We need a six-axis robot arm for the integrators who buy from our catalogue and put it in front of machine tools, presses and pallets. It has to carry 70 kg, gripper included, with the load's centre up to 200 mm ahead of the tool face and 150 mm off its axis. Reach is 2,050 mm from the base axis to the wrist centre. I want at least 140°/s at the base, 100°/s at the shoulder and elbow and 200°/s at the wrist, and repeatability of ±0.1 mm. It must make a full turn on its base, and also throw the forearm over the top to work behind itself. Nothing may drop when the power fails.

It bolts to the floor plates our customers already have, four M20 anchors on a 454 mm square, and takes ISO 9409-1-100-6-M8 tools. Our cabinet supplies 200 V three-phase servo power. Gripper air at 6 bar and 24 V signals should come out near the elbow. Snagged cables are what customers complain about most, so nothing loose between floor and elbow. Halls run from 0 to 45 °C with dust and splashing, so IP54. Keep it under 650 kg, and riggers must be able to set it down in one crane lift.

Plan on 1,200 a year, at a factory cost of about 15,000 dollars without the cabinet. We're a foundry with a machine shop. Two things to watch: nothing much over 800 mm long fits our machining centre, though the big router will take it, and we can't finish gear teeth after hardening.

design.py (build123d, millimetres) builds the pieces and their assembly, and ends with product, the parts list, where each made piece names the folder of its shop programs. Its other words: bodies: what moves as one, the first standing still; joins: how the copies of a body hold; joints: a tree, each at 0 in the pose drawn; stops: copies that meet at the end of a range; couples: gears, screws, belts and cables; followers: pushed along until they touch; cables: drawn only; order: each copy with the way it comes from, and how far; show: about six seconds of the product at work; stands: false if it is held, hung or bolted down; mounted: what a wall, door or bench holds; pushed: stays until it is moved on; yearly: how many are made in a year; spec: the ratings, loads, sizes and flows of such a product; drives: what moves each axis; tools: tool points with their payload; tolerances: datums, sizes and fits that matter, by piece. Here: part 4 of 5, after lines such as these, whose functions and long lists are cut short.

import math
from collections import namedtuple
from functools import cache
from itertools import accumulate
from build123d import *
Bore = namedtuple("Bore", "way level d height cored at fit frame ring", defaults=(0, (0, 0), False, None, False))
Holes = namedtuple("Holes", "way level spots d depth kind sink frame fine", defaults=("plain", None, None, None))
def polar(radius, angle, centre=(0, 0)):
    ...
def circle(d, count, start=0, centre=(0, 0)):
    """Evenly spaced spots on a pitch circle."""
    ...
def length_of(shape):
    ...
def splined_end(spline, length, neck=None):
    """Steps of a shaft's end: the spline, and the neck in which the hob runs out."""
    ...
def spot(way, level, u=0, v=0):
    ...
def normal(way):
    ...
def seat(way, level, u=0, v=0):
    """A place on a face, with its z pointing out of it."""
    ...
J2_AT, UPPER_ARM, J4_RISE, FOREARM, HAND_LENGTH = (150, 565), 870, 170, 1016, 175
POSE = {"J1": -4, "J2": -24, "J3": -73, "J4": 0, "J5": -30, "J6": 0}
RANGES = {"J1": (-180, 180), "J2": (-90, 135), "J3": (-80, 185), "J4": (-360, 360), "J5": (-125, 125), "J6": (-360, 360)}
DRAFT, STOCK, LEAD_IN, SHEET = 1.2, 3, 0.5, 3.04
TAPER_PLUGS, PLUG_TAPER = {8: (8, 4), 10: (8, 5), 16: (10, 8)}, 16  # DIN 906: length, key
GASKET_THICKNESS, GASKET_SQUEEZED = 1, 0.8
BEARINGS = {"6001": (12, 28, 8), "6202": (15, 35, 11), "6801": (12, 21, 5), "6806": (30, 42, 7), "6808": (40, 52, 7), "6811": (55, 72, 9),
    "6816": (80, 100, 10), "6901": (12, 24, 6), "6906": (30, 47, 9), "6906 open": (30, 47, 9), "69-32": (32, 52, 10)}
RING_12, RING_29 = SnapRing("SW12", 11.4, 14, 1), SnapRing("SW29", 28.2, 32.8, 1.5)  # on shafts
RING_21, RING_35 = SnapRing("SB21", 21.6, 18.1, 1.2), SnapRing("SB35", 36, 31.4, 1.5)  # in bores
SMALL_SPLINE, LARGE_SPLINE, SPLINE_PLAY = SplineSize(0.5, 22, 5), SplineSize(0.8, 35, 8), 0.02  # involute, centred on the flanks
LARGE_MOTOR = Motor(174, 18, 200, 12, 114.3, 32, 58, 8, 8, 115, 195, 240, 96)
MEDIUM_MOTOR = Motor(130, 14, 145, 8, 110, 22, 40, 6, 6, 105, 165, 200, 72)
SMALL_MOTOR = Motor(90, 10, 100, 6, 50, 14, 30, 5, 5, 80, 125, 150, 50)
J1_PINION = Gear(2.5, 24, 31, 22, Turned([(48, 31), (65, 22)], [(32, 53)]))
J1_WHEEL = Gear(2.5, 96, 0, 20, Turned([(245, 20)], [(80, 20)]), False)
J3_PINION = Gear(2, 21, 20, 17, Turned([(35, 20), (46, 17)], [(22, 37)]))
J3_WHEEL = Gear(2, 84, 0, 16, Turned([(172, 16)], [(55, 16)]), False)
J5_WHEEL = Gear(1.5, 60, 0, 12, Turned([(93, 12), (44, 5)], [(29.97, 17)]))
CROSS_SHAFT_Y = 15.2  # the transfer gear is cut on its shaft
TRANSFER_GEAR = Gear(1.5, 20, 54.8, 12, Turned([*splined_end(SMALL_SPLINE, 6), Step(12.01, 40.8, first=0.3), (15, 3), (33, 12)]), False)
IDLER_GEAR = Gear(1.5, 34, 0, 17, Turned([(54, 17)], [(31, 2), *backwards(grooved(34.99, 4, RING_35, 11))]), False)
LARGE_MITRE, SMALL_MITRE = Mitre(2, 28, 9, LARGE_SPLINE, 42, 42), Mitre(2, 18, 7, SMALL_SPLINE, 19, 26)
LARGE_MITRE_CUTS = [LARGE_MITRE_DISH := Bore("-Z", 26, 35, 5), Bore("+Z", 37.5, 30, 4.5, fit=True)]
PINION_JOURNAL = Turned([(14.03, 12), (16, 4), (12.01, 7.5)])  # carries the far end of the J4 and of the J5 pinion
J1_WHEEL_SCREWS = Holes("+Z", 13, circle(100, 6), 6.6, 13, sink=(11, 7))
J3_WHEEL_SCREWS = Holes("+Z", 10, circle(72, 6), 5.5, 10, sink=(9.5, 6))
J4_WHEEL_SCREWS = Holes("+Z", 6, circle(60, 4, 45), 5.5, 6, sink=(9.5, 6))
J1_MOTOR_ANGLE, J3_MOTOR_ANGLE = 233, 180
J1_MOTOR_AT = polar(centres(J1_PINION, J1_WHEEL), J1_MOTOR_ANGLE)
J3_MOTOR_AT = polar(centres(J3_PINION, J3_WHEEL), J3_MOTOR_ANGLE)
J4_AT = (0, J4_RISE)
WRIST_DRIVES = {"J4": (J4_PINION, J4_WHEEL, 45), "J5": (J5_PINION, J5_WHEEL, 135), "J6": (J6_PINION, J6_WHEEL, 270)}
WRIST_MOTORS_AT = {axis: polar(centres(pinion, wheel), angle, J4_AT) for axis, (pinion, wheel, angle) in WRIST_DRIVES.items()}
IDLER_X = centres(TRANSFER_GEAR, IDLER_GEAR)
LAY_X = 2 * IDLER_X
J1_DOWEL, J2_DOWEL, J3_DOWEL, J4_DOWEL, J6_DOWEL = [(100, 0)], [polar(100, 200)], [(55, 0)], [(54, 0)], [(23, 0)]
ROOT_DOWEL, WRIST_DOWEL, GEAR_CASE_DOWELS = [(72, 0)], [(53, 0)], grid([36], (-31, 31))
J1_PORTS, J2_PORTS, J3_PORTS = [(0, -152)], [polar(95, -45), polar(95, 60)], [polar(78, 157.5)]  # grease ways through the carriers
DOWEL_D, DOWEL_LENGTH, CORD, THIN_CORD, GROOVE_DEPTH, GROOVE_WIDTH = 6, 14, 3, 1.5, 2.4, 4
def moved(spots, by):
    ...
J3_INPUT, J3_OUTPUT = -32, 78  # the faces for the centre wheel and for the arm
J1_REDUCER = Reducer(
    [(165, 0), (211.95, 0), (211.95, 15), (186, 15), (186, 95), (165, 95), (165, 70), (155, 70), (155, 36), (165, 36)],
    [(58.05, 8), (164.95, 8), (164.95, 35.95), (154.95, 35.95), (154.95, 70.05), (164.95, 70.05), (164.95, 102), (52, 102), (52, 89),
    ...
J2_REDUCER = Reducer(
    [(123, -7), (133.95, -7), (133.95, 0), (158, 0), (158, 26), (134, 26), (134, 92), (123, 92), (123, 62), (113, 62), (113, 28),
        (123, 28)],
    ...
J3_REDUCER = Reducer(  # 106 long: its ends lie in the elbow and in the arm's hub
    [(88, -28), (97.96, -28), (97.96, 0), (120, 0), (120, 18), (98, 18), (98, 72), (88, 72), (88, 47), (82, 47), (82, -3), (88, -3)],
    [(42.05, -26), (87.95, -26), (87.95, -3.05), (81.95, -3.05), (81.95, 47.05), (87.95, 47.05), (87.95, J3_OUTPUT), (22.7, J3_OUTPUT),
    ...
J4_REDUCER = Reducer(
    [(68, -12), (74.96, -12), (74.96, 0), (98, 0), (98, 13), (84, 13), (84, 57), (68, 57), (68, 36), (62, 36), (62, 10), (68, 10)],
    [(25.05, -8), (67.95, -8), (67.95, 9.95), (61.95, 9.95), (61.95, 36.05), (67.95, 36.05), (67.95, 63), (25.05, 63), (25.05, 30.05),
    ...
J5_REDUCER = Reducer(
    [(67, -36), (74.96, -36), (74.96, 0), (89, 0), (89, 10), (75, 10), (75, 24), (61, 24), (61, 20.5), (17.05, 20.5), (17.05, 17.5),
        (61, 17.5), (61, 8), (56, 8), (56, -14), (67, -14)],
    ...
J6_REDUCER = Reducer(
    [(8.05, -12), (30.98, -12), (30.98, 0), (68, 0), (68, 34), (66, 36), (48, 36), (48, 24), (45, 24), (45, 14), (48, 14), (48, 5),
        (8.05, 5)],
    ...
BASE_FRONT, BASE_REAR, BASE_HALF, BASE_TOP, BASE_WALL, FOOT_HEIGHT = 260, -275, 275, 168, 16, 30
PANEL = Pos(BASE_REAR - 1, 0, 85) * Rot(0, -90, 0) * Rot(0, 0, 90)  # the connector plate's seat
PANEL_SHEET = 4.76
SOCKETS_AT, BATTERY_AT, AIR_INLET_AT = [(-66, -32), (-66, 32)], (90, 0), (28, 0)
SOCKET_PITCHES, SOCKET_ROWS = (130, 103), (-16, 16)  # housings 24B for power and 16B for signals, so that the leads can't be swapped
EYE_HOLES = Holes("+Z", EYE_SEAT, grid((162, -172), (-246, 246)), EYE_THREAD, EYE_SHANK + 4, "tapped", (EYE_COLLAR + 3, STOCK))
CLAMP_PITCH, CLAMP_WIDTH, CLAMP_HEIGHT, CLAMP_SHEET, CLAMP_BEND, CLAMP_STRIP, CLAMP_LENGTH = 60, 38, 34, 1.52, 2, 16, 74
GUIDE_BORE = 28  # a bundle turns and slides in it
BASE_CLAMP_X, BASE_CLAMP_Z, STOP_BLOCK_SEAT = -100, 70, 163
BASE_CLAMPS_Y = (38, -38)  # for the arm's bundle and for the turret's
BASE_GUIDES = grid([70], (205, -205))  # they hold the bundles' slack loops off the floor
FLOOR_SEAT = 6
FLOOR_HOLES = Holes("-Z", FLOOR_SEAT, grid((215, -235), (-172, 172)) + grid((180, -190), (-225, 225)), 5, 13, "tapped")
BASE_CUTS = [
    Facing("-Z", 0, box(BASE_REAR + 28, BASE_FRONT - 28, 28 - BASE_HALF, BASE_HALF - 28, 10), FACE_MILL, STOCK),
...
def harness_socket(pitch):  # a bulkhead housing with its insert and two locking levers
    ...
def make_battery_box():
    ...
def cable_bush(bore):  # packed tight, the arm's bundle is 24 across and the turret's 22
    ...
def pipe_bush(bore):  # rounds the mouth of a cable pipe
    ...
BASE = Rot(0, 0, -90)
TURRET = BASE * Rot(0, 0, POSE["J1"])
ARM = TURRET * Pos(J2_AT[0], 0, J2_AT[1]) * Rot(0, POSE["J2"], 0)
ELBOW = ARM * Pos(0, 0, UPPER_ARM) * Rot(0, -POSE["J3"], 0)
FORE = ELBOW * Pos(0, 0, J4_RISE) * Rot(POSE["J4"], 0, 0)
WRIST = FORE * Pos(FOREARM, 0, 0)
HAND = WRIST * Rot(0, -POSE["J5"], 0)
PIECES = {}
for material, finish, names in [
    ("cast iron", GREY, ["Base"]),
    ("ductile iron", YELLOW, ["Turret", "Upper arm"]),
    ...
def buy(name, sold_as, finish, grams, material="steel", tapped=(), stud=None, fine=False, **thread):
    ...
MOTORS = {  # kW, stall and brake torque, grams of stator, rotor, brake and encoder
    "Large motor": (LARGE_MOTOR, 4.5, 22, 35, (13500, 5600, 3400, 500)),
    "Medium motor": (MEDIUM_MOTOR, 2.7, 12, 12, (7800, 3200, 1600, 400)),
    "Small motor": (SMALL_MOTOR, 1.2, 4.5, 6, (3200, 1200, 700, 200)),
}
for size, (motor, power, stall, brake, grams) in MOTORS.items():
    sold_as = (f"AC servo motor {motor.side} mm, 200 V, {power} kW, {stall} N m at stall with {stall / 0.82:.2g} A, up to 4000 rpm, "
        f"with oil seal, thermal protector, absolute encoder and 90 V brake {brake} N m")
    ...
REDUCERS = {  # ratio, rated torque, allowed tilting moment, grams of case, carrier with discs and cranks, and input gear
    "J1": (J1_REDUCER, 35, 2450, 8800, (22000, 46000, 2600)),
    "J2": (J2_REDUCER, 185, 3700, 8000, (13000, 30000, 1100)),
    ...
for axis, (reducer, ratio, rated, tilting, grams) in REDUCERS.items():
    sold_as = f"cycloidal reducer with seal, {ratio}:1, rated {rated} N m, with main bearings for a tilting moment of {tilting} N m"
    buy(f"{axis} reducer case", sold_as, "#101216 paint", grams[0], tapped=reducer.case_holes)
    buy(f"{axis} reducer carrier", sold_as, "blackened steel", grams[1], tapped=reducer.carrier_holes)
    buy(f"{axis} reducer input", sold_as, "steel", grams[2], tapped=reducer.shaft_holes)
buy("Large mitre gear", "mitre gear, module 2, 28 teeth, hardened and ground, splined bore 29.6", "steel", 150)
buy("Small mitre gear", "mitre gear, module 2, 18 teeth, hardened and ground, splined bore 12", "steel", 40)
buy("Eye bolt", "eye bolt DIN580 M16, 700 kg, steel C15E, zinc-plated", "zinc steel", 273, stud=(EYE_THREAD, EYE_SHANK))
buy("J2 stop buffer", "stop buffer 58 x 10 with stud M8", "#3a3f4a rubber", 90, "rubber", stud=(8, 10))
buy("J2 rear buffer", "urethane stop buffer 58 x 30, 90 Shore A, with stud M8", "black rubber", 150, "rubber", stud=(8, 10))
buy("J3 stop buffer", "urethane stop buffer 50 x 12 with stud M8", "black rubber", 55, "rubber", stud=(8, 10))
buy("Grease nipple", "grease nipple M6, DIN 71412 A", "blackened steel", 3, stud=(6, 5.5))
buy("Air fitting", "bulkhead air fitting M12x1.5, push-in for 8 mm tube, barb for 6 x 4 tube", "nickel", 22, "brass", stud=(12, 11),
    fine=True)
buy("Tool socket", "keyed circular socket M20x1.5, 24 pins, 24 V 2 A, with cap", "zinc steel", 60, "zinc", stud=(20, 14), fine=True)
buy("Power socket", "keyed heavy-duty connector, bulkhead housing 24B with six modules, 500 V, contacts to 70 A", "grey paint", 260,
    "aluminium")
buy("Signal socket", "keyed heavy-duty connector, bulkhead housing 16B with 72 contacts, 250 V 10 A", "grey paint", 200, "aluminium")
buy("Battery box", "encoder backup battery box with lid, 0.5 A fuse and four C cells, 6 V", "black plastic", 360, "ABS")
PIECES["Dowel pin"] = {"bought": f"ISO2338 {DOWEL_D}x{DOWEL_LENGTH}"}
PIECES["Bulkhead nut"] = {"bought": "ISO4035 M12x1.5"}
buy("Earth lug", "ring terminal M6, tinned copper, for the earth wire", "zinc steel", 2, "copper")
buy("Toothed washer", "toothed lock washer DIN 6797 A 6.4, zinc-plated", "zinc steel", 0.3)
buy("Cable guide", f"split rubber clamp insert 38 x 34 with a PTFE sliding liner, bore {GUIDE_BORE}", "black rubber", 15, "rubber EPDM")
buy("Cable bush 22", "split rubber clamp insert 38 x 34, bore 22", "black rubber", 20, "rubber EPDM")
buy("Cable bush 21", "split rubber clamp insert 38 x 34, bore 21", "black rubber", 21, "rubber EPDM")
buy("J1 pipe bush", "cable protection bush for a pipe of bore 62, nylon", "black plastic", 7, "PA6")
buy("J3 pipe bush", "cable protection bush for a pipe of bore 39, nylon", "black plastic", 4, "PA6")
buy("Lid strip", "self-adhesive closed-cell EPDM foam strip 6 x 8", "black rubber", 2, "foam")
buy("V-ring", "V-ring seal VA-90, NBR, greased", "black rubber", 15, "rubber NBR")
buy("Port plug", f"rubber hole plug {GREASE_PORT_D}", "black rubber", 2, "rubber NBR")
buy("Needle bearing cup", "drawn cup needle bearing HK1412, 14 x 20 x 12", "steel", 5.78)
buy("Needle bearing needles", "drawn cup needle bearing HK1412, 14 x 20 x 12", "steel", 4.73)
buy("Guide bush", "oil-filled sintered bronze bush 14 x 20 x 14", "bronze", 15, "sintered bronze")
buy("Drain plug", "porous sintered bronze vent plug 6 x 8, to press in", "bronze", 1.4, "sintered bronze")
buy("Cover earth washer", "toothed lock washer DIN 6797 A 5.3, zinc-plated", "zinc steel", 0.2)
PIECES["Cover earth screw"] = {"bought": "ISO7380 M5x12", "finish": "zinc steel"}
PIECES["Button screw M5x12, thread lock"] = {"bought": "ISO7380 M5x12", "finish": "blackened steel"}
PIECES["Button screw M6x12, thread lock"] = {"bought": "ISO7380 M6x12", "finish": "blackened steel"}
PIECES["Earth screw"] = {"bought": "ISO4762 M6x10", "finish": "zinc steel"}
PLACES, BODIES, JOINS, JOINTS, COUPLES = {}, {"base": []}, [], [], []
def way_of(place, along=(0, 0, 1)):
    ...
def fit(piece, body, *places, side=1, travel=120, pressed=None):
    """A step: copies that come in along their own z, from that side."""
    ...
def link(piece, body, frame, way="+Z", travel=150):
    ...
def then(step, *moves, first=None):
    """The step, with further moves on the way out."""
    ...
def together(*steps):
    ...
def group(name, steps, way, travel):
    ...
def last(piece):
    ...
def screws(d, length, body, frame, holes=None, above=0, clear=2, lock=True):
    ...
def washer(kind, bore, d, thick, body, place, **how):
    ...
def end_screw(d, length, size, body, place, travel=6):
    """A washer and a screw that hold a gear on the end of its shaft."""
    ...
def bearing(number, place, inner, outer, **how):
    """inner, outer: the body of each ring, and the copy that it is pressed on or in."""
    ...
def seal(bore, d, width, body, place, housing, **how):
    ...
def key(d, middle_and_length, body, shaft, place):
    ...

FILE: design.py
def snap_ring(size, body, place, holder, side=1):
    name = f"Snap ring {size.size}"
    buy(name, f"snap ring {size.size}, spring steel", "blackened steel",
        round(abs(size.groove ** 2 - size.other_edge ** 2) * size.thickness / 165, 1), "spring steel")
    PIECES[name]["flexible"] = True
    step = fit(name, body, place, side=side, travel=30)
    JOINS.append([last(name), holder, "snap"])
    return step


def retainers(body, frame, holes, length=10, washer_d=20):
    return [step for mouth in mouths(holes) for step in end_screw(holes.d, length, (washer_d, 2), body, frame * mouth, 25)]


def dowels(body, frame, way, level, spots, holder, side=1):
    """Pins that stand half out of a face. They are pressed in while their holder lies on the press table."""
    return fit("Dowel pin", body, *[frame * seat(way, level, *at) * Pos(0, 0, -DOWEL_LENGTH / 2) for at in spots], side=side, travel=40,
        pressed=holder)


def o_ring_at(bore, cord, body, place, side=1):
    PIECES[f"O-ring {bore}x{cord}"] = {"bought": f"ORING {bore}x{cord}", "material": "rubber NBR"}
    return fit(f"O-ring {bore}x{cord}", body, place, side=side)


def o_rings(glands, body, place):
    """Each ring lies on its groove's floor, and stands out by a fifth of its cord."""
    steps = []
    for gland in glands:
        r, z = (v - opens * (GROOVE_DEPTH - CORD / 2) for v, opens in zip((gland.radius, gland.z), opening(gland)))
        steps.append(o_ring_at(round(2 * r - CORD), CORD, body, place * Pos(*gland.at, z), -1 if gland.side in ("out", "-Z") else 1))
    return steps


def reducer_rings(axis, case, carrier):
    unit = REDUCERS[axis][0]
    return o_rings(unit.case_glands, case, PLACES[f"{axis} reducer case"][0]) + o_rings(unit.carrier_glands, carrier,
        PLACES[f"{axis} reducer carrier"][0])


def set_screw(length, body, frame, hole, sunk):
    name = f"Set screw M{hole.d}x{length}, thread lock"
    PIECES[name] = {"bought": f"ISO4026 M{hole.d}x{length}", "finish": "blackened steel"}
    return fit(name, body, frame * mouths(hole, -sunk)[-1], travel=length + 6)


def clocked(way, level, at, angle):
    """A seat whose x is turned to that angle."""
    return Plane(spot(way, level, *at), spot(way, 0, *polar(1, angle)), normal(way)).location


def meshing(pinion, wheel, towards, wheel_angle=0):
    """The angle at which a pinion that lies towards that side of a wheel is in mesh with it."""
    return towards + 180 - 180 / pinion.teeth + (towards - wheel_angle) * wheel.teeth / pinion.teeth


def hinge(name, on, moves, place):
    ends = {"range": [end - POSE[name] for end in RANGES[name]]} if name in RANGES else {}
    JOINTS.append({"name": name, "type": "hinge", "on": on, "moves": moves, "at": place.position, "axis": way_of(place), **ends})


def geared(body, on, place, drive, ratio, between, **words):
    """A body that spins about its place's z as the joint named drive turns."""
    hinge(body, on, body, place)
    COUPLES.append({"follows": body, "drive": drive, "ratio": ratio, "between": between, **words})


def reducer(axis, place, case, carrier, mounted_on, carrier_place=None):
    geared(f"{axis} input", mounted_on, place, axis, REDUCERS[axis][1],
        [f"{axis} reducer input-1", f"{axis} reducer {'carrier' if mounted_on == case else 'case'}-1"], unit=True)
    return together(fit(f"{axis} reducer case", case, place), fit(f"{axis} reducer carrier", carrier, carrier_place or place),
        fit(f"{axis} reducer input", f"{axis} input", place))


def input_bearing(axis, number, spacer, housing, place):
    """Pressed on the reducer's input gear on the bench, up to a spacer ring, with a split anvil under the centre wheel. The outer ring slides into its seat."""
    bore, _, width = BEARINGS[number]
    return [washer("Spacer ring", bore, *spacer, f"{axis} input", place * Pos(0, 0, width), side=-1),
        bearing(number, place, (f"{axis} input", f"{axis} reducer input-1"), (housing, None), side=-1)]


def servo(size, axis, body, place, rotor):
    fixed = [fit(f"{size} {part}", body, place, side=-1, travel=80) for part in ("stator", "brake", "encoder")]
    return [together(*fixed, fit(f"{size} rotor", f"{axis} rotor", rotor)), *o_rings([motor_gland(MOTORS[size][0])], body, place)]


def pinion_motor(axis, size, body, place, rotor, gears, wheel, washer_size, end_length, screw_length, travel):
    """A motor gets its pinion on the bench, then goes on its pilot."""
    motor, spins = MOTORS[size][0], f"{axis} rotor"
    bench = [*servo(size, axis, body, place, rotor), fit(f"{axis} pinion", spins, rotor * Pos(0, 0, motor.collar), travel=70)]
    end = rotor * Pos(0, 0, motor.collar + length_of(gears[0].blank))
    if axis in PINION_ENDS:
        (_, spigot), (_, collar), _ = PINION_JOURNAL.outside
        bench.append(fit("Pinion journal", spins, end * Pos(0, 0, -spigot), pressed=f"{axis} pinion-1"))
        bench.append(bearing("6001", end * Pos(0, 0, collar), (spins, last("Pinion journal")), (body, None)))
        end *= Pos(0, 0, collar + BEARINGS["6001"][2])
    bench += end_screw(motor.end_screw, end_length, washer_size, spins, end)
    drive, about = (f"{axis} shaft", rotor * Rot(180, 0, 0)) if axis in ("J5", "J6") else (f"{axis} input", rotor)
    geared(spins, body, about, drive, -gears[1].teeth / gears[0].teeth, [f"{axis} pinion-1", wheel])
    return group(f"{axis} motor", bench, -way_of(place), travel) + [screws(motor.screw, screw_length, body, place, motor_screws(motor))]


def cable_clamp(body, place, insert="Cable bush 22"):
    steps = [fit(insert, body, place, travel=60), fit("Cable clamp", body, place, travel=60)]
    JOINS.append([last("Cable clamp"), last(insert), "clamp"])
    return steps + [screws(5, 12, body, place, Holes("+Z", CLAMP_SHEET, circle(CLAMP_PITCH, 2), 5, 0))]


def cable_pipe(axis, shape, body, place, holes, travel):
    ends = place * seat("-Z", 0), place * seat("+Z", length_of(shape))
    bench = [fit(f"{axis} cable pipe", body, place),
        *[fit(f"{axis} pipe bush", body, end, travel=30, pressed=f"{axis} cable pipe-1") for end in ends]]
    return group(f"{axis} pipe", bench, way_of(place), travel) + [screws(5, 16, body, place, holes)]


def nipple(body, frame, hole):
    return fit("Grease nipple", body, frame * mouths(hole)[0], travel=12)


def taper_plugs(kind, body, frame, port):
    (length, key), size = TAPER_PLUGS[port.d], f"M{port.d}x{port.fine}"
    buy(f"{kind} {size}", f"taper screw plug DIN906 {size}, steel, hexagon socket {key}", "blackened steel",
        round(port.d ** 2 * length / 205, 1), "mild steel S235", stud=(port.d, length), fine=True, taper=f"1:{PLUG_TAPER}")
    return fit(f"{kind} {size}", body, *[frame * mouth for mouth in mouths(port)], travel=length + 6)


def outlet(body, frame, port):
    """Taken out while grease is pumped in."""
    return taper_plugs("Outlet plug", body, frame, port)


def earth(body, place):
    """The washer's teeth bite into the spot face and the lug."""
    return [fit(piece, body, place * Pos(0, 0, z), travel=20) for piece, z in (("Toothed washer", 0), ("Earth lug", 0.7), ("Earth screw", 1.7))]


def sealed_cover_screws(body, frame, holes, above):
    """The seal parts a cover from its casting, so the last screw is bare and earths it through a toothed washer, drawn plain."""
    *others, earthed = [frame * mouth for mouth in mouths(holes, above)]
    return [fit("Button screw M5x12, thread lock", body, *others, travel=14), fit("Cover earth washer", body, earthed, travel=14),
        fit("Cover earth screw", body, earthed * Pos(0, 0, 0.6), travel=14)]


BASE_EARTH_LUG = BASE * clocked("-Z", BASE_EARTH.level, BASE_EARTH.spots[0], 180)
TURRET_EARTH_LUG = TURRET * clocked("-Y", TURRET_EARTH.level, TURRET_EARTH.spots[0], 270)
ELBOW_EARTH_LUG = ELBOW * clocked("-X", ELBOW_EARTH.level, ELBOW_EARTH.spots[0], 270)
ARM_EARTH_LUG = ARM * clocked("+Y", ARM_EARTH.level, ARM_EARTH.spots[0], 90)


def base_steps():
    pipe, block, panel = BASE * Pos(0, 0, BASE_TOP - J1_PIPE.outside[0][1]), BASE * Pos(0, 0, STOP_BLOCK_SEAT), BASE * PANEL
    power, signal, battery, air = (panel * Pos(*at, PANEL_SHEET) for at in (*SOCKETS_AT, BATTERY_AT, AIR_INLET_AT))
    plate = [
        fit("Connector plate", "base", panel), fit("Power socket", "base", power), fit("Signal socket", "base", signal),
        fit("Battery box", "base", battery), screws(4, 8, "base", panel, PANEL_UNIT_SCREWS, 4, lock=False),
        fit("Air fitting", "base", air), fit("Bulkhead nut", "base", panel * seat("-Z", 0, *AIR_INLET_AT)),
    ]
    return [
        link("Base", "base", BASE), dowels("base", BASE, "+Z", BASE_TOP, J1_DOWEL, "Base-1"),
        *cable_pipe("J1", J1_PIPE, "base", pipe, J1_PIPE_SCREWS, 120),
        fit("Stop block", "base", block), screws(10, 25, "base", block, STOP_BLOCK_SCREWS),
        fit("Eye bolt", "base", *[BASE * mouth * Rot(0, 0, 90) for mouth in mouths(EYE_HOLES)], travel=30),
        *[step for y, bush in zip(BASE_CLAMPS_Y, ("Cable bush 22", "Cable bush 21"))
            for step in cable_clamp("base", BASE * clocked("-Z", BASE_CLAMP_Z, (BASE_CLAMP_X, y), 90), bush)],
        *[step for at in BASE_GUIDES for step in cable_clamp("base", BASE * clocked("-Z", BASE_CLAMP_Z, at, 90), "Cable guide")],
        *earth("base", BASE_EARTH_LUG), outlet("base", BASE, J1_OUTLET),
        fit("Connector gasket", "base", panel * Pos(0, 0, -GASKET_SQUEEZED)),
        *group("connector plate", plate, way_of(panel), 80),
        *sealed_cover_screws("base", BASE, BASE_JIG[0], GASKET_SQUEEZED + PANEL_SHEET),
    ]


J1_MOTOR = TURRET * seat("-Z", J1_MOTOR_SEAT, *J1_MOTOR_AT)
J2_MOTOR = TURRET * clocked("+Y", J2_MOTOR_SEAT, J2_AT, 180)
J3_MOTOR = ELBOW * seat("+Y", J3_MOTOR_SEAT, *J3_MOTOR_AT)
WRIST_MOTORS = {axis: ELBOW * clocked("+X", WRIST_MOTOR_SEAT, at, 180 if axis == "J6" else 270) for axis, at in WRIST_MOTORS_AT.items()}


def j1_steps():
    hinge("J1", "base", "turret", TURRET * Pos(0, 0, 220))
    unit, wheel, dog = TURRET * seat("-Z", J1_SEAT), TURRET * Pos(0, 0, J1_SEAT + 8), TURRET * Pos(DOG_X, 0, DOG_Z)
    gearing = [reducer("J1", unit, "turret", "base", "turret", BASE * seat("-Z", J1_SEAT)), *reducer_rings("J1", "turret", "base"),
        fit("J1 centre wheel", "J1 input", wheel), screws(6, 25, "J1 input", wheel, J1_WHEEL_SCREWS),
        *input_bearing("J1", "6816", (86, 3), "turret", TURRET * seat("-Z", J1_BEARING_SEAT))]
    turret = [
        link("Turret", "turret", TURRET),
        fit("Drain plug", "turret", *[TURRET * Pos(*at, 325) for at in DRAIN_HOLES.spots], pressed="Turret-1"),
        seal(70, 90, 10, "turret", TURRET * seat("-Z", J1_SEAL_SEAT), "Turret-1"),
        *group("J1 gearing", gearing, way_of(unit), 80), screws(10, 30, "turret", unit, J1_REDUCER.case_holes[0]),
        fit("Stop dog pin", "turret", dog, side=-1), screws(12, 30, "turret", dog, Holes("-Z", 55, DOG_PIN_SPOTS, 12, 0)),
        fit("Stop dog", "stop dog", dog, side=-1),
        *end_screw(8, 12, (40, 3), "turret", dog * seat("-Z", 0)),
    ]
    JOINTS.append({"name": "stop dog", "type": "hinge", "on": "turret", "moves": "stop dog", "at": dog.position, "axis": [0, 0, 1],
        "range": [-DOG_SWING, DOG_SWING]})
    rotor = TURRET * clocked("-Z", J1_MOTOR_SEAT, J1_MOTOR_AT, meshing(J1_PINION, J1_WHEEL, J1_MOTOR_ANGLE))
    return [
        *group("turret", turret, [0, 0, 1], 200), screws(16, 50, "base", BASE, J1_CARRIER_SCREWS),
        *pinion_motor("J1", "Large motor", "turret", J1_MOTOR, rotor, (J1_PINION, J1_WHEEL), "J1 centre wheel-1", (40, 3), 25, 35, 380),
        fit("J2 stop buffer", "turret", TURRET * FRONT_BUFFER, travel=20), fit("J2 rear buffer", "turret", TURRET * REAR_BUFFER, travel=20),
        nipple("turret", TURRET, J1_GREASE), outlet("turret", TURRET, J1_VENTS), *earth("turret", TURRET_EARTH_LUG),
        *cable_clamp("turret", TURRET * TUB_CLAMP, "Cable bush 21"),
    ]


def j2_steps():
    unit, rotor = TURRET * seat("+Y", J2_SEAT, *J2_AT), TURRET * seat("+Y", J2_MOTOR_SEAT, *J2_AT)
    hinge("J2", "turret", "upper arm", unit * Pos(0, 0, 45))
    geared("J2 rotor", "turret", unit, "J2", REDUCERS["J2"][1], ["J2 reducer input-1", "J2 reducer carrier-1"], unit=True)
    gearing = [together(fit("J2 reducer case", "turret", unit), fit("J2 reducer carrier", "upper arm", ARM * seat("+Y", J2_SEAT)),
        fit("J2 reducer input", "J2 rotor", unit)), *reducer_rings("J2", "turret", "upper arm"),
        dowels("upper arm", ARM, "+Y", LOW_HUB_SEAT, J2_DOWEL, "J2 reducer carrier-1")]
    arm = [link("Upper arm", "upper arm", ARM), dowels("upper arm", ARM, "-Y", TOP_HUB_SEAT, moved(J3_DOWEL, J3_AT), "Upper arm-1")]
    return [
        *group("J2 motor", servo("Large motor", "J2", "turret", J2_MOTOR, rotor), -way_of(unit), 340),
        screws(12, 30, "turret", J2_MOTOR, motor_screws(LARGE_MOTOR)),
        *group("J2 reducer", gearing, way_of(unit), 90),
        screws(12, 45, "turret", unit, J2_REDUCER.case_holes[0]), screws(8, 80, "J2 rotor", unit, above=86),
        *group("upper arm", arm, way_of(unit), 150), screws(10, 40, "upper arm", ARM, J2_SMALL_SCREWS),
            screws(16, 45, "upper arm", ARM, J2_LARGE_SCREWS),
        nipple("upper arm", ARM, J2_GREASE), outlet("upper arm", ARM, J2_OUTLET), nipple("upper arm", ARM, J3_GREASE),
        fit("J3 stop buffer", "upper arm", ARM * ARM_BUFFER, travel=15),
    ]


def j3_steps():
    unit, wheel, pipe = ELBOW * seat("+Y", J3_SEAT), ELBOW * seat("-Y", J3_SEAT + J3_INPUT), ARM * seat("+Y", TOP_HUB_WEB - J3_PIPE.outside[0][1],
        *J3_AT)
    hinge("J3", "upper arm", "elbow", ELBOW * seat("-Y", J3_SEAT + 12))
    gearing = [reducer("J3", unit, "elbow", "upper arm", "elbow", ARM * seat("+Y", J3_SEAT, *J3_AT)),
        *reducer_rings("J3", "elbow", "upper arm"), fit("J3 centre wheel", "J3 input", wheel),
        screws(5, 20, "J3 input", wheel, J3_WHEEL_SCREWS), *input_bearing("J3", "6811", (60, 3), "elbow", ELBOW * seat("+Y", J3_BEARING_SEAT))]
    rotor = ELBOW * clocked("+Y", J3_MOTOR_SEAT, J3_MOTOR_AT, meshing(J3_PINION, J3_WHEEL, J3_MOTOR_ANGLE))
    elbow = [
        link("Elbow housing", "elbow", ELBOW), *cable_clamp("elbow", ELBOW * ELBOW_CLAMP), outlet("elbow", ELBOW, J3_OUTLET),
        seal(45, 62, 8, "elbow", ELBOW * seat("+Y", J3_SEAL_SEAT), "Elbow housing-1"),
        *group("J3 gearing", gearing, way_of(unit), 150), screws(10, 35, "elbow", unit, J3_REDUCER.case_holes[0]),
        *pinion_motor("J3", "Medium motor", "elbow", J3_MOTOR, rotor, (J3_PINION, J3_WHEEL), "J3 centre wheel-1", (28, 2), 20, 25, 240),
        fit("J3 stop buffer", "elbow", ELBOW * ELBOW_BUFFER, travel=15), nipple("elbow", ELBOW, J4_NIPPLE),
            outlet("elbow", ELBOW, J4_ROOM_OUTLET), *earth("elbow", ELBOW_EARTH_LUG),
        fit("Tool socket", "elbow", ELBOW * seat("+X", ELBOW_FRONT, *TOOL_SOCKET_AT)),
            fit("Air fitting", "elbow", ELBOW * seat("+X", ELBOW_FRONT, *AIR_OUTLET_AT)),
    ]
    return [
        *group("elbow", elbow, -way_of(unit), 100), screws(10, 30, "upper arm", ARM, J3_CARRIER_SCREWS),
        *cable_pipe("J3", J3_PIPE, "upper arm", pipe, J3_PIPE_SCREWS, 230),
    ]


def along_forearm(x):
    return FORE * seat("+X", x)

def j6_shaft_steps():
    """The shaft is pressed into its bearing with the plate between them; the plate then holds the outer ring in the elbow."""
    shaft, plate, ahead = along_forearm(J6_SHAFT_X), ELBOW * seat("+X", GEAR_ROOM_BACK, *J4_AT), way_of(along_forearm(0))
    on_shaft = "J6 shaft", "J6 drive shaft-1"
    wheel = [fit("J6 drive shaft", "J6 shaft", shaft), key(12, J6_SHAFT_KEY, *on_shaft, shaft),
        fit("J6 wheel", "J6 shaft", along_forearm(GEAR_ROOM_BACK + 3), side=-1, pressed=on_shaft[1]),
        washer("Spacer ring", 12, 16, 3, "J6 shaft", along_forearm(GEAR_ROOM_BACK), side=-1)]
    bench = [bearing("6901", along_forearm(J6_BEARING_SEAT), on_shaft, ("elbow", "Elbow housing-1")), fit("Bearing plate", "elbow", plate),
        *group("J6 wheel", wheel, ahead, 40),
        snap_ring(RING_12, "J6 shaft", along_forearm(J6_BEARING_SEAT - RING_12.thickness), on_shaft[1], -1)]
    return group("J6 shaft", bench, ahead, 150) + [screws(5, 10, "elbow", ELBOW, BEARING_PLATE_HOLES, BEARING_PLATE.thickness)]


def j4_gearing_steps(unit):
    """The J5 tube is built into the J4 reducer on the bench, with the press bearing on the tube's front end."""
    tube, wheel, on_tube = along_forearm(J5_TUBE_X), FORE * seat("-X", PINION_ENDS["J4"]), ("J5 shaft", "J5 drive tube-1")
    hub_end = J5_TUBE_X + length_of(J5_WHEEL.blank)
    shaft = [
        fit("J5 drive tube", "J5 shaft", tube), seal(14, 20, 4, "J5 shaft", tube * seat("-Z", 4.5), on_tube[1]),
        fit("Guide bush", "J5 shaft", tube * Pos(0, 0, length_of(J5_TUBE) - 14), pressed=on_tube[1]),
        bearing("6806", along_forearm(hub_end + 3), on_tube, ("J4 input", "J4 wheel-1"), side=-1), fit("J4 wheel", "J4 input", wheel),
    ]
    return [
        reducer("J4", unit, "elbow", "forearm", "elbow"), *reducer_rings("J4", "elbow", "forearm"),
        dowels("forearm", FORE, "+X", ADAPTER_X + 4, J4_DOWEL, "J4 reducer carrier-1"),
        *group("J5 shaft", shaft, way_of(wheel), 680), screws(5, 16, "J4 input", wheel, J4_WHEEL_SCREWS),
        washer("Spacer ring", 30, 34, 3, "J5 shaft", along_forearm(hub_end), side=-1), key(30, J5_TUBE_KEY, *on_tube, tube),
        fit("J5 wheel", "J5 shaft", tube, side=-1, pressed=on_tube[1]),
    ]


def j4_steps():
    ahead, unit, adapter = way_of(along_forearm(0)), along_forearm(J4_SEAT), along_forearm(ADAPTER_X)
    hinge("J4", "elbow", "forearm", along_forearm(J4_SEAT + 23))
    steps = [*j6_shaft_steps(), *group("J4 gearing", j4_gearing_steps(unit), ahead, 730),
        screws(6, 30, "elbow", unit, J4_REDUCER.case_holes[0])]
    for axis, washer_d, end_length in (("J6", 20, 16), ("J5", 15, 50), ("J4", 15, 70)):
        pinion, wheel, towards = WRIST_DRIVES[axis]
        rotor = ELBOW * clocked("+X", WRIST_MOTOR_SEAT, WRIST_MOTORS_AT[axis], meshing(pinion, wheel, towards))
        steps += pinion_motor(axis, "Small motor", "elbow", WRIST_MOTORS[axis], rotor, (pinion, wheel), f"{axis} wheel-1", (washer_d, 2),
            end_length, 20, 300)
    hub_steps = [  # the seal's lip faces the J4 reducer's grease; the tube floats in the bearing
        fit("Forearm adapter", "forearm", adapter), dowels("forearm", FORE, "+X", ROOT_X, ROOT_DOWEL, "Forearm adapter-1"),
        seal(32, 45, 7, "forearm", adapter * seat("-Z", 13), "Forearm adapter-1", side=-1),
        bearing("69-32", adapter * Pos(0, 0, 14), ("J5 shaft", None), ("forearm", "Forearm adapter-1")),
        *retainers("forearm", adapter, ADAPTER_RETAINERS), outlet("forearm", adapter, J4_OUTLET),
    ]
    return steps + [
        *group("adapter", hub_steps, ahead, 580), screws(8, 35, "forearm", adapter, J4_CARRIER_SCREWS),
        link("Forearm", "forearm", FORE, "+X", 530), screws(8, 35, "forearm", FORE, Holes("+X", ROOT_SEAT, ROOT_SPOTS, 8, 0)),
    ]


def small_mitre(body, apex):
    """The gear on its splined end, with its washer and screw."""
    return [fit("Small mitre gear", body, apex, side=-1, travel=14),
        *end_screw(4, 10, (15, 2), body, apex * seat("-Z", mitre_front(SMALL_MITRE)))]


def mitre_shim(body, apex):
    return washer("Shim ring", 12, 15, 1, body, apex * seat("-Z", SMALL_MITRE.back + 1), travel=14)


def large_mitre(body, apex, shaft):
    """The gear on its spline and pilot, behind a snap ring."""
    return [fit("Large mitre gear", body, apex, side=-1, pressed=shaft),
        snap_ring(RING_29, body, apex * seat("-Z", LARGE_MITRE_DISH.level), shaft)]


def coupling_steps(axis, shape, spline, shaft, screw_length):
    place, hole = shaft * seat("-Z", COUPLING_SPLINE + COUPLING_NECK), set_screw_hole(shape)
    sunk = -hole.level - splined_end(spline, 0)[1].d / 2 - screw_length
    return [fit(f"{axis} coupling", f"{axis} shaft", place), set_screw(screw_length, f"{axis} shaft", place, hole, sunk)]


def cartridge_steps():
    """The two nested pinions, on their bearings, with a lip seal behind each front one. Shims set the mitre gears' backlash."""
    back, hollow, shaft = WRIST * seat("-X", 0), along_forearm(J5_PINION_SHAFT_X), along_forearm(J6_PINION_SHAFT_X)
    holder, floor = WRIST * seat("+X", WRIST_BACK - 8), hollow * Pos(0, 0, length_of(J5_PINION_SHAFT) - J5_PINION_SHAFT.inside[-1][1])
    needles = floor * Pos(0, 0, 5)
    outer, inner, housing = ("J5 shaft", "J5 pinion shaft-1"), ("J6 shaft", "J6 pinion shaft-1"), ("forearm", "Pinion cartridge-1")
    hollow_pinion = [fit("J5 pinion shaft", "J5 shaft", hollow), bearing("6906 open", holder * Pos(0, 0, 106), outer, housing)]
    pinion = [fit("J6 pinion shaft", "J6 shaft", shaft), bearing("6801", hollow * Pos(0, 0, 3), inner, outer, side=-1),
        snap_ring(RING_12, "J6 shaft", hollow * seat("-Z", 3), inner[1])]
    return [
        fit("Pinion cartridge", "forearm", holder), o_ring_at(BARREL_BORE - 1, THIN_CORD, "forearm", holder * Pos(0, 0, 9)),
        seal(30, 42, 7, "forearm", holder * Pos(0, 0, 96), housing[1]),
        *group("J5 pinion", hollow_pinion, way_of(hollow), 170), bearing("6906", holder, outer, housing, side=-1),
        washer("Shim ring", 30, 35, 1, "J5 shaft", holder * seat("-Z", 0)),
        snap_ring(RING_29, "J5 shaft", holder * seat("-Z", -1), outer[1]),
        washer("Shim ring", 30, 35, 1, "J5 shaft", holder * Pos(0, 0, 115)), *large_mitre("J5 shaft", back, outer[1]),
        seal(14, 20, 4, "J5 shaft", floor, outer[1]),
        together(fit("Needle bearing cup", "J5 shaft", needles, pressed=outer[1]), fit("Needle bearing needles", "J6 shaft", needles)),
        *group("J6 pinion", pinion, -way_of(shaft), 180), snap_ring(RING_21, "J5 shaft", hollow * seat("-Z", 3), outer[1]),
        mitre_shim("J6 shaft", back), *small_mitre("J6 shaft", back),
        *coupling_steps("J6", J6_COUPLING, SMALL_SPLINE, shaft, 6), *coupling_steps("J5", J5_COUPLING, LARGE_SPLINE, hollow, 8),
    ], screws(5, 16, "forearm", holder, CARTRIDGE_SCREWS)


def cross_bearings(body, apex, shaft, housing, side):
    """Two bearings and the sleeve through which the shaft's end screw clamps them."""
    return [bearing("6001", apex * Pos(0, 0, 27), (body, shaft), housing, side=side, travel=70),
        washer("Spacer sleeve", 12, 16, 24, body, apex * Pos(0, 0, 35), travel=70),
        bearing("6001", apex * Pos(0, 0, 59), (body, shaft), housing)]


def cross_shaft_steps(body, apex):
    return [fit("Cross shaft", body, apex * Pos(0, 0, CROSS_SHAFT_Y), travel=80), mitre_shim(body, apex), *small_mitre(body, apex)]


def wrist_steps():
    left, back = way_of(WRIST, (0, 1, 0)), WRIST * seat("-X", 0)
    hinge("J5", "forearm", "hand", WRIST * seat("-Y", RING_INSIDE))
    hinge("J6", "hand", "flange", HAND * seat("+X", J6_SEAT + 19))
    half_tooth = 180 / SMALL_MITRE.teeth
    cross_angle = 180 + half_tooth - POSE["J5"]
    idler_angle = meshing(IDLER_GEAR, TRANSFER_GEAR, 0, cross_angle)
    lay_angle = meshing(TRANSFER_GEAR, IDLER_GEAR, 0, idler_angle) % (360 / TRANSFER_GEAR.teeth)
    cross, idler, lay = (HAND * clocked("+Y", 0, (x, 0), angle)
        for x, angle in ((0, cross_angle), (IDLER_X, idler_angle), (LAY_X, lay_angle)))
    bend, roll = WRIST * clocked("-Y", 0, (0, 0), 180 / LARGE_MITRE.teeth), HAND * clocked("+X", LAY_X, (0, 0), half_tooth + lay_angle)
    j5_unit, j6_unit, trunnion = HAND * seat("-Y", J5_SEAT), HAND * seat("+X", J6_SEAT), WRIST * seat("+Y", 27)
    cap, flange = j5_unit * Pos(0, 0, 21), HAND * seat("+X", HAND_LENGTH - length_of(TOOL_FLANGE))

    cartridge, cartridge_screws = cartridge_steps()
    in_trunnion = [fit("Trunnion", "forearm", trunnion), o_ring_at(BARREL_BORE, THIN_CORD, "forearm", trunnion * Pos(0, 0, 16), -1),
        *cross_bearings("cross shaft", cross, "Cross shaft-1", ("forearm", "Trunnion-1"), -1), *cross_shaft_steps("cross shaft", cross)]
    first_bearing, *second_bearing = cross_bearings("lay shaft", lay, "Cross shaft-2", ("hand", "Gear case-1"), 1)
    (lay_shaft, shim, mitre, end_washer, screw), window = cross_shaft_steps("lay shaft", lay), way_of(HAND, (60, 0, 0))
    case = [
        link("Gear case", "hand", HAND), first_bearing, fit("Bearing spacer", "hand", lay * Pos(0, 0, 35)), *second_bearing,
        *retainers("hand", HAND, LAY_RETAINERS), lay_shaft, *[then(step, window) for step in (shim, mitre, end_washer)],
        {**screw, "travel": 55}, taper_plugs("Access plug", "hand", HAND, DRIVER_HOLE),
        fit("Idler pin", "hand", idler * seat("-Z", CASE_Y + length_of(IDLER_PIN)), travel=40, pressed="Gear case-1"),
    ]
    idler_end = idler * Pos(0, 0, 81)
    idler_steps = [fit("Idler gear", "idler", idler * Pos(0, 0, CASE_FLOOR + 1)),
        bearing("6202", idler * Pos(0, 0, CASE_FLOOR + 3), ("hand", "Idler pin-1"), ("idler", "Idler gear-1")),
        snap_ring(RING_35, "idler", idler_end, "Idler gear-1")]
    j5_gearing = [reducer("J5", j5_unit, "hand", "forearm", "forearm"), *reducer_rings("J5", "hand", "forearm"),
        *large_mitre("J5 input", bend, "J5 reducer input-1")]
    j6_gearing = [reducer("J6", j6_unit, "hand", "flange", "hand"), *reducer_rings("J6", "hand", "flange"),
        dowels("flange", flange, "+Z", 2, J6_DOWEL, "J6 reducer carrier-1"), mitre_shim("J6 input", roll),
        *small_mitre("J6 input", roll), outlet("hand", j6_unit, J6_OUTLET)]
    PLACES["J5 reducer carrier"], PLACES["J5 reducer input"] = [WRIST * seat("-Y", J5_SEAT)], [bend * Pos(0, 0, -J5_SEAT)]
    PLACES["J6 reducer input"] = [roll * Pos(0, 0, J6_SEAT - LAY_X)]

    geared("J5 shaft", "forearm", back, "J5 input", -1, ["Large mitre gear-1", "Large mitre gear-2"])
    geared("lay shaft", "hand", lay, "J6 input", -1, ["Small mitre gear-3", "Small mitre gear-4"])
    geared("idler", "hand", idler, "lay shaft", -TRANSFER_GEAR.teeth / IDLER_GEAR.teeth, ["Idler gear-1", "Cross shaft-2"])
    geared("cross shaft", "forearm", cross, "idler", -IDLER_GEAR.teeth / TRANSFER_GEAR.teeth, ["Cross shaft-1", "Idler gear-1"])
    geared("J6 shaft", "forearm", back, "cross shaft", -1, ["Small mitre gear-1", "Small mitre gear-2"])

    wrist = [
        link("Wrist body", "forearm", WRIST), *group("cartridge", cartridge, way_of(back), 160), cartridge_screws,
            dowels("forearm", WRIST, "-X", WRIST_BACK, WRIST_DOWEL, "Wrist body-1"),
        link("Tilting housing", "hand", HAND, "+X", 190), *group("J5 gearing", j5_gearing, -left, 80),
        screws(6, 25, "hand", j5_unit, J5_REDUCER.case_holes[0]), screws(8, 20, "forearm", WRIST, J5_CARRIER_SCREWS),
        *group("trunnion", in_trunnion, left, 90), screws(4, 12, "forearm", trunnion, TRUNNION_SCREWS),
        {"group": "gear case", "steps": case}, {"put": ["@gear case"], "path": [way_of(HAND, (-3, 0, 0)), 130 * left]},
        seal(*CASE_SEAL, "hand", HAND * seat("+Y", CASE_Y + 1), "Gear case-1"),
        bearing("6808", HAND * seat("+Y", CASE_BEARING_SEAT), ("forearm", "Trunnion-1"), ("hand", "Gear case-1")),
        *retainers("hand", HAND, CASE_RETAINERS, 8, 15),
        # The case now hangs on its bearing. The gap to the plate is measured at both ends of J5's swing, and the shim is ground to the mean.
        # The shim is bedded in flange sealant, which isn't drawn
        {**fit("Gear case shim", "hand", HAND * seat("+X", PLATE_X)), "from": left, "travel": 140},
        dowels("hand", HAND, "+X", PLATE_X, GEAR_CASE_DOWELS, "Gear case-1"), screws(6, 20, "hand", HAND, GEAR_CASE_SCREWS),
        washer("Spacer ring", 15, 21, 3, "hand", idler * Pos(0, 0, CASE_FLOOR)), *group("idler", idler_steps, left, 30),
        washer("Washer", 6, 20, 2, "hand", idler_end), fit("Button screw M6x12, thread lock", "hand", idler_end * Pos(0, 0, 2), travel=20),
        *group("J6 gearing", j6_gearing, way_of(j6_unit), 50), screws(6, 40, "hand", j6_unit, J6_REDUCER.case_holes[0]),
        fit("Tool flange", "flange", flange), screws(6, 16, "flange", flange, J6_CARRIER_SCREWS),
        fit("J5 cap", "hand", cap), screws(4, 10, "hand", cap, J5_CAP_SCREWS), outlet("hand", cap, J5_OUTLET),
        fit("Wrist gasket", "hand", HAND * seat("-Y", CASE_FACE + GASKET.thickness), side=-1),
        fit("Wrist side cover", "hand", HAND * seat("-Y", CASE_FACE + GASKET_SQUEEZED + SHEET), side=-1),
        *[screws(d, length, "hand", HAND, Holes("+Y", CASE_FACE + GASKET_SQUEEZED + SHEET, spots, d, 0))
            for (_, spots), d, length in zip(GEAR_COVER.holes, (4, 6), (10, 12))],
        nipple("hand", HAND, WRIST_NIPPLE), outlet("forearm", WRIST, WRIST_OUTLET),
    ]
    in_scoops = [then(screws(8, 35, "forearm", FORE, Holes("-X", NECK_SEAT, WRIST_SPOTS[3 * k:3 * k + 3], 8, 0)),
        way_of(FORE, (0, *polar(60, 45 + 90 * k)))) for k in range(4)]
    return [*group("wrist", wrist, -way_of(back), 130), *in_scoops]


def cover_steps():
    JOINS.extend([["Port plug-1", "Arm upper cover-1", "snap"], ["Lid strip-1", "Turret lid-1", "glue"], ["Duct gasket-1", "Cable duct-1", "glue"]])
    lid = [fit("Turret lid", "turret", TURRET * RIM), link("Lid strip", "turret", TURRET * RIM * LID_SIDE, "+Y", 20)]
    duct = [link("Cable duct", "turret", TURRET), fit("V-ring", "turret", TURRET * seat("-Y", DUCT_BOSS, *J2_AT), travel=20, pressed="Cable duct-1"),
        fit("Duct gasket", "turret", TURRET * seat("-Y", DUCT_MOUTH), travel=20)]  # the gasket is self-adhesive
    j3_cover = ELBOW * seat("-Y", J3_COVER_SEAT, *J3_MOTOR_AT)
    duct_ears = (DUCT_FOOT_SPOTS[:2], (320, 40, 0)), (DUCT_FOOT_SPOTS[2:], (-200, 0, 0))
    return [
        fit("Side cover gasket", "turret", TURRET * seat("+Y", COLUMN_FACE, *SIDE_COVER_AT), travel=30),
        fit("Turret side cover", "turret", TURRET * seat("+Y", COLUMN_FACE + GASKET_SQUEEZED, *SIDE_COVER_AT), travel=30),
        *sealed_cover_screws("turret", TURRET, SIDE_COVER_HOLES, GASKET_SQUEEZED + SHEET),
        *[step for (y, z), insert in ((ARM_CLAMP, "Cable bush 22"), (ARM_GUIDE, "Cable guide"))
            for step in cable_clamp("upper arm", ARM * seat("+Y", y, 0, z), insert)],
        *earth("upper arm", ARM_EARTH_LUG),
        fit("Arm lower gasket", "upper arm", ARM * seat("+Y", ARM_FACE, 0, LOW_COVER_Z)),
        fit("Arm lower cover", "upper arm", ARM * seat("+Y", ARM_FACE + GASKET_SQUEEZED, 0, LOW_COVER_Z)),
        fit("Arm upper gasket", "upper arm", ARM * seat("-Y", ARM_FACE + GASKET_THICKNESS, *J3_AT), side=-1),
        fit("Arm upper cover", "upper arm", ARM * seat("-Y", ARM_FACE + GASKET_SQUEEZED + SHEET, *J3_AT), side=-1),
        *[step for spots in (ARM_JIG[0].spots[:4], ARM_JIG[0].spots[4:])  # button heads, which clear the duct
            for step in sealed_cover_screws("upper arm", ARM, ARM_JIG[0]._replace(spots=spots), GASKET_SQUEEZED + SHEET)],
        fit("Port plug", "upper arm", ARM * Pos(0, 0, UPPER_ARM) * seat("+Y", ARM_FACE + GASKET_SQUEEZED + SHEET, *J3_PORTS[0])),
        screws(5, 10, "upper arm", ARM, ARM_MOUNTS), screws(5, 10, "elbow", ELBOW, ELBOW_MOUNTS),
        screws(5, 10, "turret", TURRET, COLUMN_MOUNTS), screws(5, 10, "elbow", ELBOW, ELBOW_FRONT_MOUNT),
        *group("duct", duct, way_of(TURRET, (0, 1, 0)), 200), *[then(screws(10, 25, "turret", TURRET, DUCT_SCREWS._replace(spots=pair)),
            way_of(TURRET, out)) for pair, out in duct_ears],
        *cable_clamp("turret", TURRET * DUCT_CLAMP),
        fit("Duct cover gasket", "turret", TURRET * seat("-Y", DUCT_FACE + GASKET_THICKNESS), side=-1),
        link("Duct cover", "turret", TURRET * Pos(0, GASKET_SQUEEZED, 0), "+Y"),
        *sealed_cover_screws("turret", TURRET, DUCT_COVER_SCREWS, GASKET_SQUEEZED),
        fit("Motor hatch", "turret", TURRET * seat("-Y", TUB_END, *J2_AT)), screws(5, 12, "turret", TURRET, HATCH_HOLES, SHEET),
        *group("lid", lid, way_of(TURRET * RIM), 60), screws(5, 12, "turret", TURRET * RIM, LID_SCREWS, clear=LID_HEIGHT),
        fit("J3 cover gasket", "elbow", j3_cover), fit("J3 motor cover", "elbow", j3_cover * Pos(0, 0, GASKET_SQUEEZED)),
        *sealed_cover_screws("elbow", j3_cover, J3_COVER_SCREWS, GASKET_SQUEEZED),
        fit("Hood gasket", "elbow", ELBOW * HOOD), fit("Elbow hood", "elbow", ELBOW * HOOD * Pos(0, 0, GASKET_SQUEEZED)),
        *sealed_cover_screws("elbow", ELBOW * HOOD, HOOD_SCREWS, GASKET_SQUEEZED),
        # The floor plate is bedded in flange sealant, which isn't drawn
        fit("Floor plate", "base", BASE * Pos(0, 0, FLOOR_SEAT - CLAMP_SHEET), side=-1),
        *sealed_cover_screws("base", BASE, FLOOR_HOLES, CLAMP_SHEET),
    ]


def zero_mark_steps():
    """At each joint's zero the lines of two marks meet, and the encoder's turn count is set anew there"""
    steps = []
    for body, holder, frame, angle, radius, level, lean in [
        ("base", "Base-1", BASE, 215, 191, BASE_TOP, 0),
        ("turret", "J1 reducer case-1", TURRET, 215, 186, 180, 90),
        ("turret", "J2 reducer case-1", TURRET * seat("+Y", 0, *J2_AT), 195, 158, 38, 90),
        *[("upper arm", "Upper arm-1", ARM * place, 0, 0, 0, 0) for place in ARM_MARKS],
        ("elbow", "J3 reducer case-1", ELBOW * seat("+Y", 0), 200, 98, 145, 90),
        ("elbow", "J4 reducer case-1", ELBOW * seat("+X", 0, *J4_AT), 180, 84, 237, 90),
        ("forearm", "Forearm adapter-1", along_forearm(0), 180, ROOT_D / 2, ADAPTER_X + 5, 90),
        ("forearm", "Wrist body-1", WRIST * seat("-Y", 0), 240, DISC_R, 45, 90),
        ("hand", "Tilting housing-1", HAND * seat("-Y", 0), 240, 85, -RING_INSIDE, 180),
        ("hand", "J6 reducer case-1", HAND * seat("+X", J6_SEAT), 225, 68, 29, 90),
        ("flange", "Tool flange-1", HAND * seat("+X", J6_SEAT), 225, 62.5, 42, 90),
    ]:
        steps.append(fit("Zero mark", body, frame * Rot(0, 0, angle) * Pos(radius - 0.03, 0, level) * Rot(0, lean, 0), travel=10))
        JOINS.append([last("Zero mark"), holder, "glue"])
    return steps


ORDER = base_steps() + j1_steps() + j2_steps() + j3_steps() + j4_steps() + wrist_steps() + cover_steps() + zero_mark_steps()

# ================================================================ the harness
# The middle of each bundle: body, frame, point, heading. They cross J1, J2 and J3 on the axes, and twist as loose cores between a clamp
# on each side. The clamps are closed with each joint in the middle of its range. A slack loop in the base gives J1 over 1000 mm for
# its 180 degrees each way; J3 has the length of the upper arm, 830 mm, for 133 degrees, and J2 490 mm for 113.
UP, DOWN, AHEAD, BACK, LEFT, RIGHT = (0, 0, 1), (0, 0, -1), (1, 0, 0), (-1, 0, 0), (0, 1, 0), (0, -1, 0)
IN_CLAMP = CLAMP_HEIGHT / 2


def through_clamp(body, place):
    return [(body, place, (0, y, IN_CLAMP), RIGHT) for y in (12, -12)]


def up_the_j1_pipe(clamp_y, guide, y):
    """From the clamp in a slack loop through the guide, and back to the middle."""
    z, side = BASE_CLAMP_Z - IN_CLAMP, math.copysign(1, y)
    radius = abs(guide[1] - y) / 2
    x = guide[0] + 15
    loop = [((BASE_CLAMP_X - 15, clamp_y), AHEAD), ((BASE_CLAMP_X + 15, clamp_y), AHEAD),
        (((BASE_CLAMP_X + guide[0]) / 2, (clamp_y + guide[1]) / 2), (0, side, 0)), ((x - 30, guide[1]), AHEAD), ((x, guide[1]), AHEAD),
        ((x + radius, y + side * radius), (0, -side, 0)), ((x, y), BACK)]
    return [*[("base", BASE, (*at, z), heading) for at, heading in loop], ("base", BASE, (0, y, 135), UP), ("turret", TURRET, (0, y, 332), UP)]


def up_the_arm(y, z):
    return [("upper arm", ARM, (0, y + IN_CLAMP, z + along), UP) for along in (-10, 10)]


TRUNK = [
    *up_the_j1_pipe(BASE_CLAMPS_Y[0], BASE_GUIDES[0], 12.5), ("turret", TURRET, (-37, 29, 372), (-1, 0.7, 0)),
    ("turret", TURRET, (-61, 78, 370), LEFT), ("turret", TURRET, (-61, 232, 364), LEFT),
    ("turret", TURRET, (-12, 284, 405), (1, 0, 1)), ("turret", TURRET, (2, 284, 419), (1, 0, 1)),
    ("turret", TURRET, (115, 304, 530), (1, 0, 1)), ("turret", TURRET, (J2_AT[0], 251, J2_AT[1]), RIGHT),
    ("upper arm", ARM, (0, 195, 50), UP), *up_the_arm(*ARM_CLAMP), *up_the_arm(*ARM_GUIDE), ("upper arm", ARM, (0, 231, UPPER_ARM - 34), UP),
    ("upper arm", ARM, (0, 195, UPPER_ARM + 2), RIGHT), *through_clamp("elbow", ELBOW * ELBOW_CLAMP),
]
BRANCH = [*up_the_j1_pipe(BASE_CLAMPS_Y[1], BASE_GUIDES[1], -16), *through_clamp("turret", TURRET * TUB_CLAMP)]  # to the J1 and J2 motors


def station(body, frame, point, heading):
    return [body, (frame * Pos(*point)).position, way_of(frame, heading).normalized()]


def strand(route, offset):
    """The stations of a bundle, for the cable that lies so far from its middle."""
    stations = [station(*row) for row in route]
    side, before = -way_of(BASE, (0, *offset)), stations[0][2]
    for here in stations:
        turn = before.cross(here[2])
        if turn.length > 1e-6:
            side = side.rotate(Axis((0, 0, 0), turn), before.get_angle(here[2]))
        here[1], before = here[1] + side, here[2]
    return stations


def cable(d, finish, source, route, offset, *ends):
    contact = source[0] - 1.3 * offset[0] + (-22 if route is BRANCH else 14), source[1] + 1.3 * offset[1], -18
    start = station("base", BASE * PANEL, contact if source in SOCKETS_AT else (*source, PANEL_SHEET - 21), DOWN)
    return {"d": d, "finish": finish, "through": [start, *strand(route, offset), *ends]}


def motor_cables(motor, place, sizes, route, offsets, ways):
    """Power with brake, and encoder with battery: from the base's sockets to the motor's plugs."""
    (*tips, out), (body, frame) = plugs(motor), ("turret", TURRET) if route is BRANCH else ("elbow", ELBOW)
    return [cable(d, finish, socket, route, offset, *[station(body, frame, *row) for row in way], station(body, place, tuple(tip), tuple(-out)))
        for d, finish, socket, offset, way, tip in zip(sizes, ("black rubber", "grey rubber"), SOCKETS_AT, offsets, ways, tips)]


INTO_LUG = (18, 0, 3.2), BACK

# Where the leads lie in the arm's bundle, each against its neighbours
OUTER = [(5.1, 6.7), (9.2, 2.3), (-5.9, 6.1), (-0.9, 9.4), (-5.7, -4.8), (-9.4, 1.2), (4.9, -6.8), (-0.5, -9.4)]
INNER, EARTHS = [(4.4, -0.4), (-1.4, 1.4)], [(0.2, 5.6), (0.3, -4.3)]
CABLES = [
    *motor_cables(LARGE_MOTOR, J1_MOTOR, (11, 6), BRANCH, [(0, -5.6), (-6.6, 0)],
        [[((94, -163, 385), (-5, -8, 1)), ((46, -185, 406), (-8, 2, 5))], [((86, -117, 398), (-2, -8, 5))]]),
    *motor_cables(LARGE_MOTOR, J2_MOTOR, (11, 6), BRANCH, [(0, 5.6), (6.6, 0)],
        [[((154, -92, 411), (7, 7, 3)), ((156, -35, 444), (-6, 6, 5)), ((29, -64, 496), (-4, -6, 7))],
        [((99, -106, 416), (1, -4, 9)), ((84, -114, 461), (-3, -2, 9)), ((67, -120, 501), (-6, -2, 8))]]),
    *motor_cables(MEDIUM_MOTOR, J3_MOTOR, (9, 5), TRUNK, OUTER[4:6], [[], []]),
    *motor_cables(SMALL_MOTOR, WRIST_MOTORS["J4"], (7, 5), TRUNK, OUTER[2:4],
        [[((-16, -41, 38), (-2, -4, 9)), ((-40, -48, 61), (-5, 0, 1)), ((-96, -19, 83), (-6, 7, 4)), ((-100, 44, 148), (3, 5, 9))],
        [((-10, -27, 31), (-5, 0, 9)), ((-38, -9, 53), (-6, 6, 5)), ((-63, 12, 71), (-1, 1, 0)), ((-85, 40, 141), (1, 1, 9))]]),
    *motor_cables(SMALL_MOTOR, WRIST_MOTORS["J5"], (7, 5), TRUNK, OUTER[0:2],
        [[((-9, -40, 24), (-6, -6, 5)), ((-56, -55, 71), (-4, 0, 3)), ((-94, -40, 142), (1, 4, 9))],
        [((-4, -42, 42), (-8, -3, 5)), ((-28, -47, 77), (-4, -1, 9)), ((-75, -51, 153), (-5, 1, 9))]]),
    *motor_cables(SMALL_MOTOR, WRIST_MOTORS["J6"], (7, 5), TRUNK, OUTER[6:8],
        [[((-2, -46, 19), (-3, -2, 9)), ((-64, -46, 81), (-8, 5, 3))], [((-31, -40, 46), UP), ((-78, -58, 115), (-6, 4, 7))]]),
    cable(6, "grey rubber", SOCKETS_AT[1], TRUNK, INNER[0], station("elbow", ELBOW, (46, -37, -10), (9, 2, -2)),
        station("elbow", ELBOW, (ELBOW_FRONT - 14, *TOOL_SOCKET_AT), AHEAD)),
    cable(6, "blue plastic", AIR_INLET_AT, TRUNK, INNER[1], station("elbow", ELBOW, (13, -40, -16), (9, -4, -3)),
        station("elbow", ELBOW, (ELBOW_FRONT - 21, *AIR_OUTLET_AT), AHEAD)),
    {"d": 4, "finish": "red plastic", "through": [station("base", BASE * PANEL, *row)
        for row in (((*BATTERY_AT, -50), DOWN), ((30, 50, -75), BACK), ((-30, SOCKETS_AT[1][1] + 8, -18), UP))]},
    {"d": 4, "finish": "green plastic", "through": [station("base", BASE * PANEL, (-16, SOCKETS_AT[0][1], -18), DOWN),
        station("base", BASE_EARTH_LUG, *INTO_LUG)]},
    cable(4, "green plastic", SOCKETS_AT[0], BRANCH, (8.5, 5), station("turret", TURRET, (103, -94, 428), (0, 4, 9)),
        station("turret", TURRET, (61, -40, 517), (-3, 4, 9)), station("turret", TURRET_EARTH_LUG, *INTO_LUG)),
    cable(3, "green plastic", SOCKETS_AT[0], TRUNK[:-6], EARTHS[0], station("upper arm", ARM, (25, 208, 264), AHEAD),
        station("upper arm", ARM, (44, 206, 240), DOWN), station("upper arm", ARM_EARTH_LUG, *INTO_LUG)),
    cable(3, "green plastic", SOCKETS_AT[0], TRUNK, EARTHS[1], station("elbow", ELBOW, (12, -32, 16), (2, -4, 9)),
        station("elbow", ELBOW_EARTH_LUG, *INTO_LUG)),
]


# Positions of the seats that are too wide for the boring head. The gears' backlash takes them up.
CIRCLED_BAND, CIRCLED_BANDS = 0.07, {MEDIUM_MOTOR.pilot: 0.08}


def held_close(cuts=(), shape=None, fits=(), position=0.03):
    """Pilots are bored to H7, and a bearing's seat lies closely round its drawn size. fits: the classes of a turned piece's diameters."""
    seats = [{"at": spot(c.way, c.level, *c.at) + normal(c.way) * c.height / 2, "d": c.d, "size": "H7" if c.d == round(c.d, 1) else "JS6",
        "position": position if c.d <= 100 else max(position, CIRCLED_BANDS.get(c.d, CIRCLED_BAND))} for c in cuts if isinstance(c, Bore) and c.fit]
    holes = [{"at": (m * Pos(0, 0, -4)).position, "d": c.d, **({"size": "H7", "position": 0.1} if c.kind == "reamed" else {"position": 0.2})}
        for c in cuts if isinstance(c, Holes) and c.d >= 6 and c.depth for m in mouths(c)]
    rounds = [{"at": (*polar(step[0] / 2, 10), end - step[1] / 2), "size": fits[step[0]]}
        for steps in shape or () for step, end in zip(steps, accumulate(step[1] for step in steps)) if step[0] in fits]
    return {"general": "ISO 2768-mK", "features": seats + holes + rounds}


TOOL_FLANGE_FITS, ADAPTER_FITS = {63: "H7", 96: "H7", 125: "h8"}, {136: "H8", 45: "H8", 51.99: "JS6", 127.9: "js8"}
TOLERANCES = {
    "Base": held_close(BASE_CUTS, position=0.15), "Turret": held_close(TURRET_CUTS, position=0.1),
    "Upper arm": held_close(ARM_CUTS, position=0.3),  # no gears mesh across it, and the controller is given its measured length
    "Elbow housing": held_close(ELBOW_CUTS + ELBOW_JIG[:2], position=0.05), "Forearm": held_close(FOREARM_CUTS, position=0.15),
    "Wrist body": held_close(WRIST_BODY_CUTS, position=0.04), "Tilting housing": held_close(TILT_CUTS, position=0.04),
    "Gear case": held_close(GEAR_CASE_CUTS),
    "Forearm adapter": held_close(ADAPTER_CUTS, ADAPTER, ADAPTER_FITS),
    "Tool flange": held_close(TOOL_FLANGE_CUTS, TOOL_FLANGE, TOOL_FLANGE_FITS),
    "Pinion cartridge": held_close((), CARTRIDGE, {83.96: "js7", 60.96: "js7", 46.99: "JS6"}),
    "Trunnion": held_close((), TRUNNION, {61.98: "js6", 40.01: "js6", 27.99: "JS6"}),
    "J1 cable pipe": held_close((), J1_PIPE, {69.96: "js8"}), "J3 cable pipe": held_close((), J3_PIPE, {44.96: "js8"}),
}


def copies(piece, shape):
    return [place * shape for place in PLACES[piece]]


if __name__ == "__main__":
    assembly = Compound(children=[
        *copies("Connector plate", make_connector_plate()),  # Connector plate
        *copies("Power socket", harness_socket(SOCKET_PITCHES[0])),  # Power socket
        *copies("Signal socket", harness_socket(SOCKET_PITCHES[1])),  # Signal socket
        *copies("Battery box", make_battery_box()),  # Battery box
        *copies("Cap screw M4x8", cap_screw(4, 8)),  # Cap screw M4x8
        *copies("Air fitting", make_air_fitting()),  # Air fitting
        *copies("Bulkhead nut", make_bulkhead_nut()),  # Bulkhead nut
        *copies("Base", make_base()),  # Base
        *copies("Dowel pin", make_dowel_pin()),  # Dowel pin
        *copies("J1 cable pipe", make_j1_cable_pipe()),  # J1 cable pipe
        *copies("J1 pipe bush", pipe_bush(J1_PIPE.inside[0][0])),  # J1 pipe bush
        *copies("Cap screw M5x16, thread lock", cap_screw(5, 16)),  # Cap screw M5x16, thread lock
        *copies("Stop block", make_stop_block()),  # Stop block
        *copies("Cap screw M10x25, thread lock", cap_screw(10, 25)),  # Cap screw M10x25, thread lock
        *copies("Eye bolt", make_eye_bolt()),  # Eye bolt
        *copies("Cable bush 22", cable_bush(22)),  # Cable bush 22
        *copies("Cable guide", cable_bush(GUIDE_BORE)),  # Cable guide
        *copies("Cable clamp", make_cable_clamp()),  # Cable clamp
        *copies("Cap screw M5x12, thread lock", cap_screw(5, 12)),  # Cap screw M5x12, thread lock
        *copies("Cable bush 21", cable_bush(21)),  # Cable bush 21
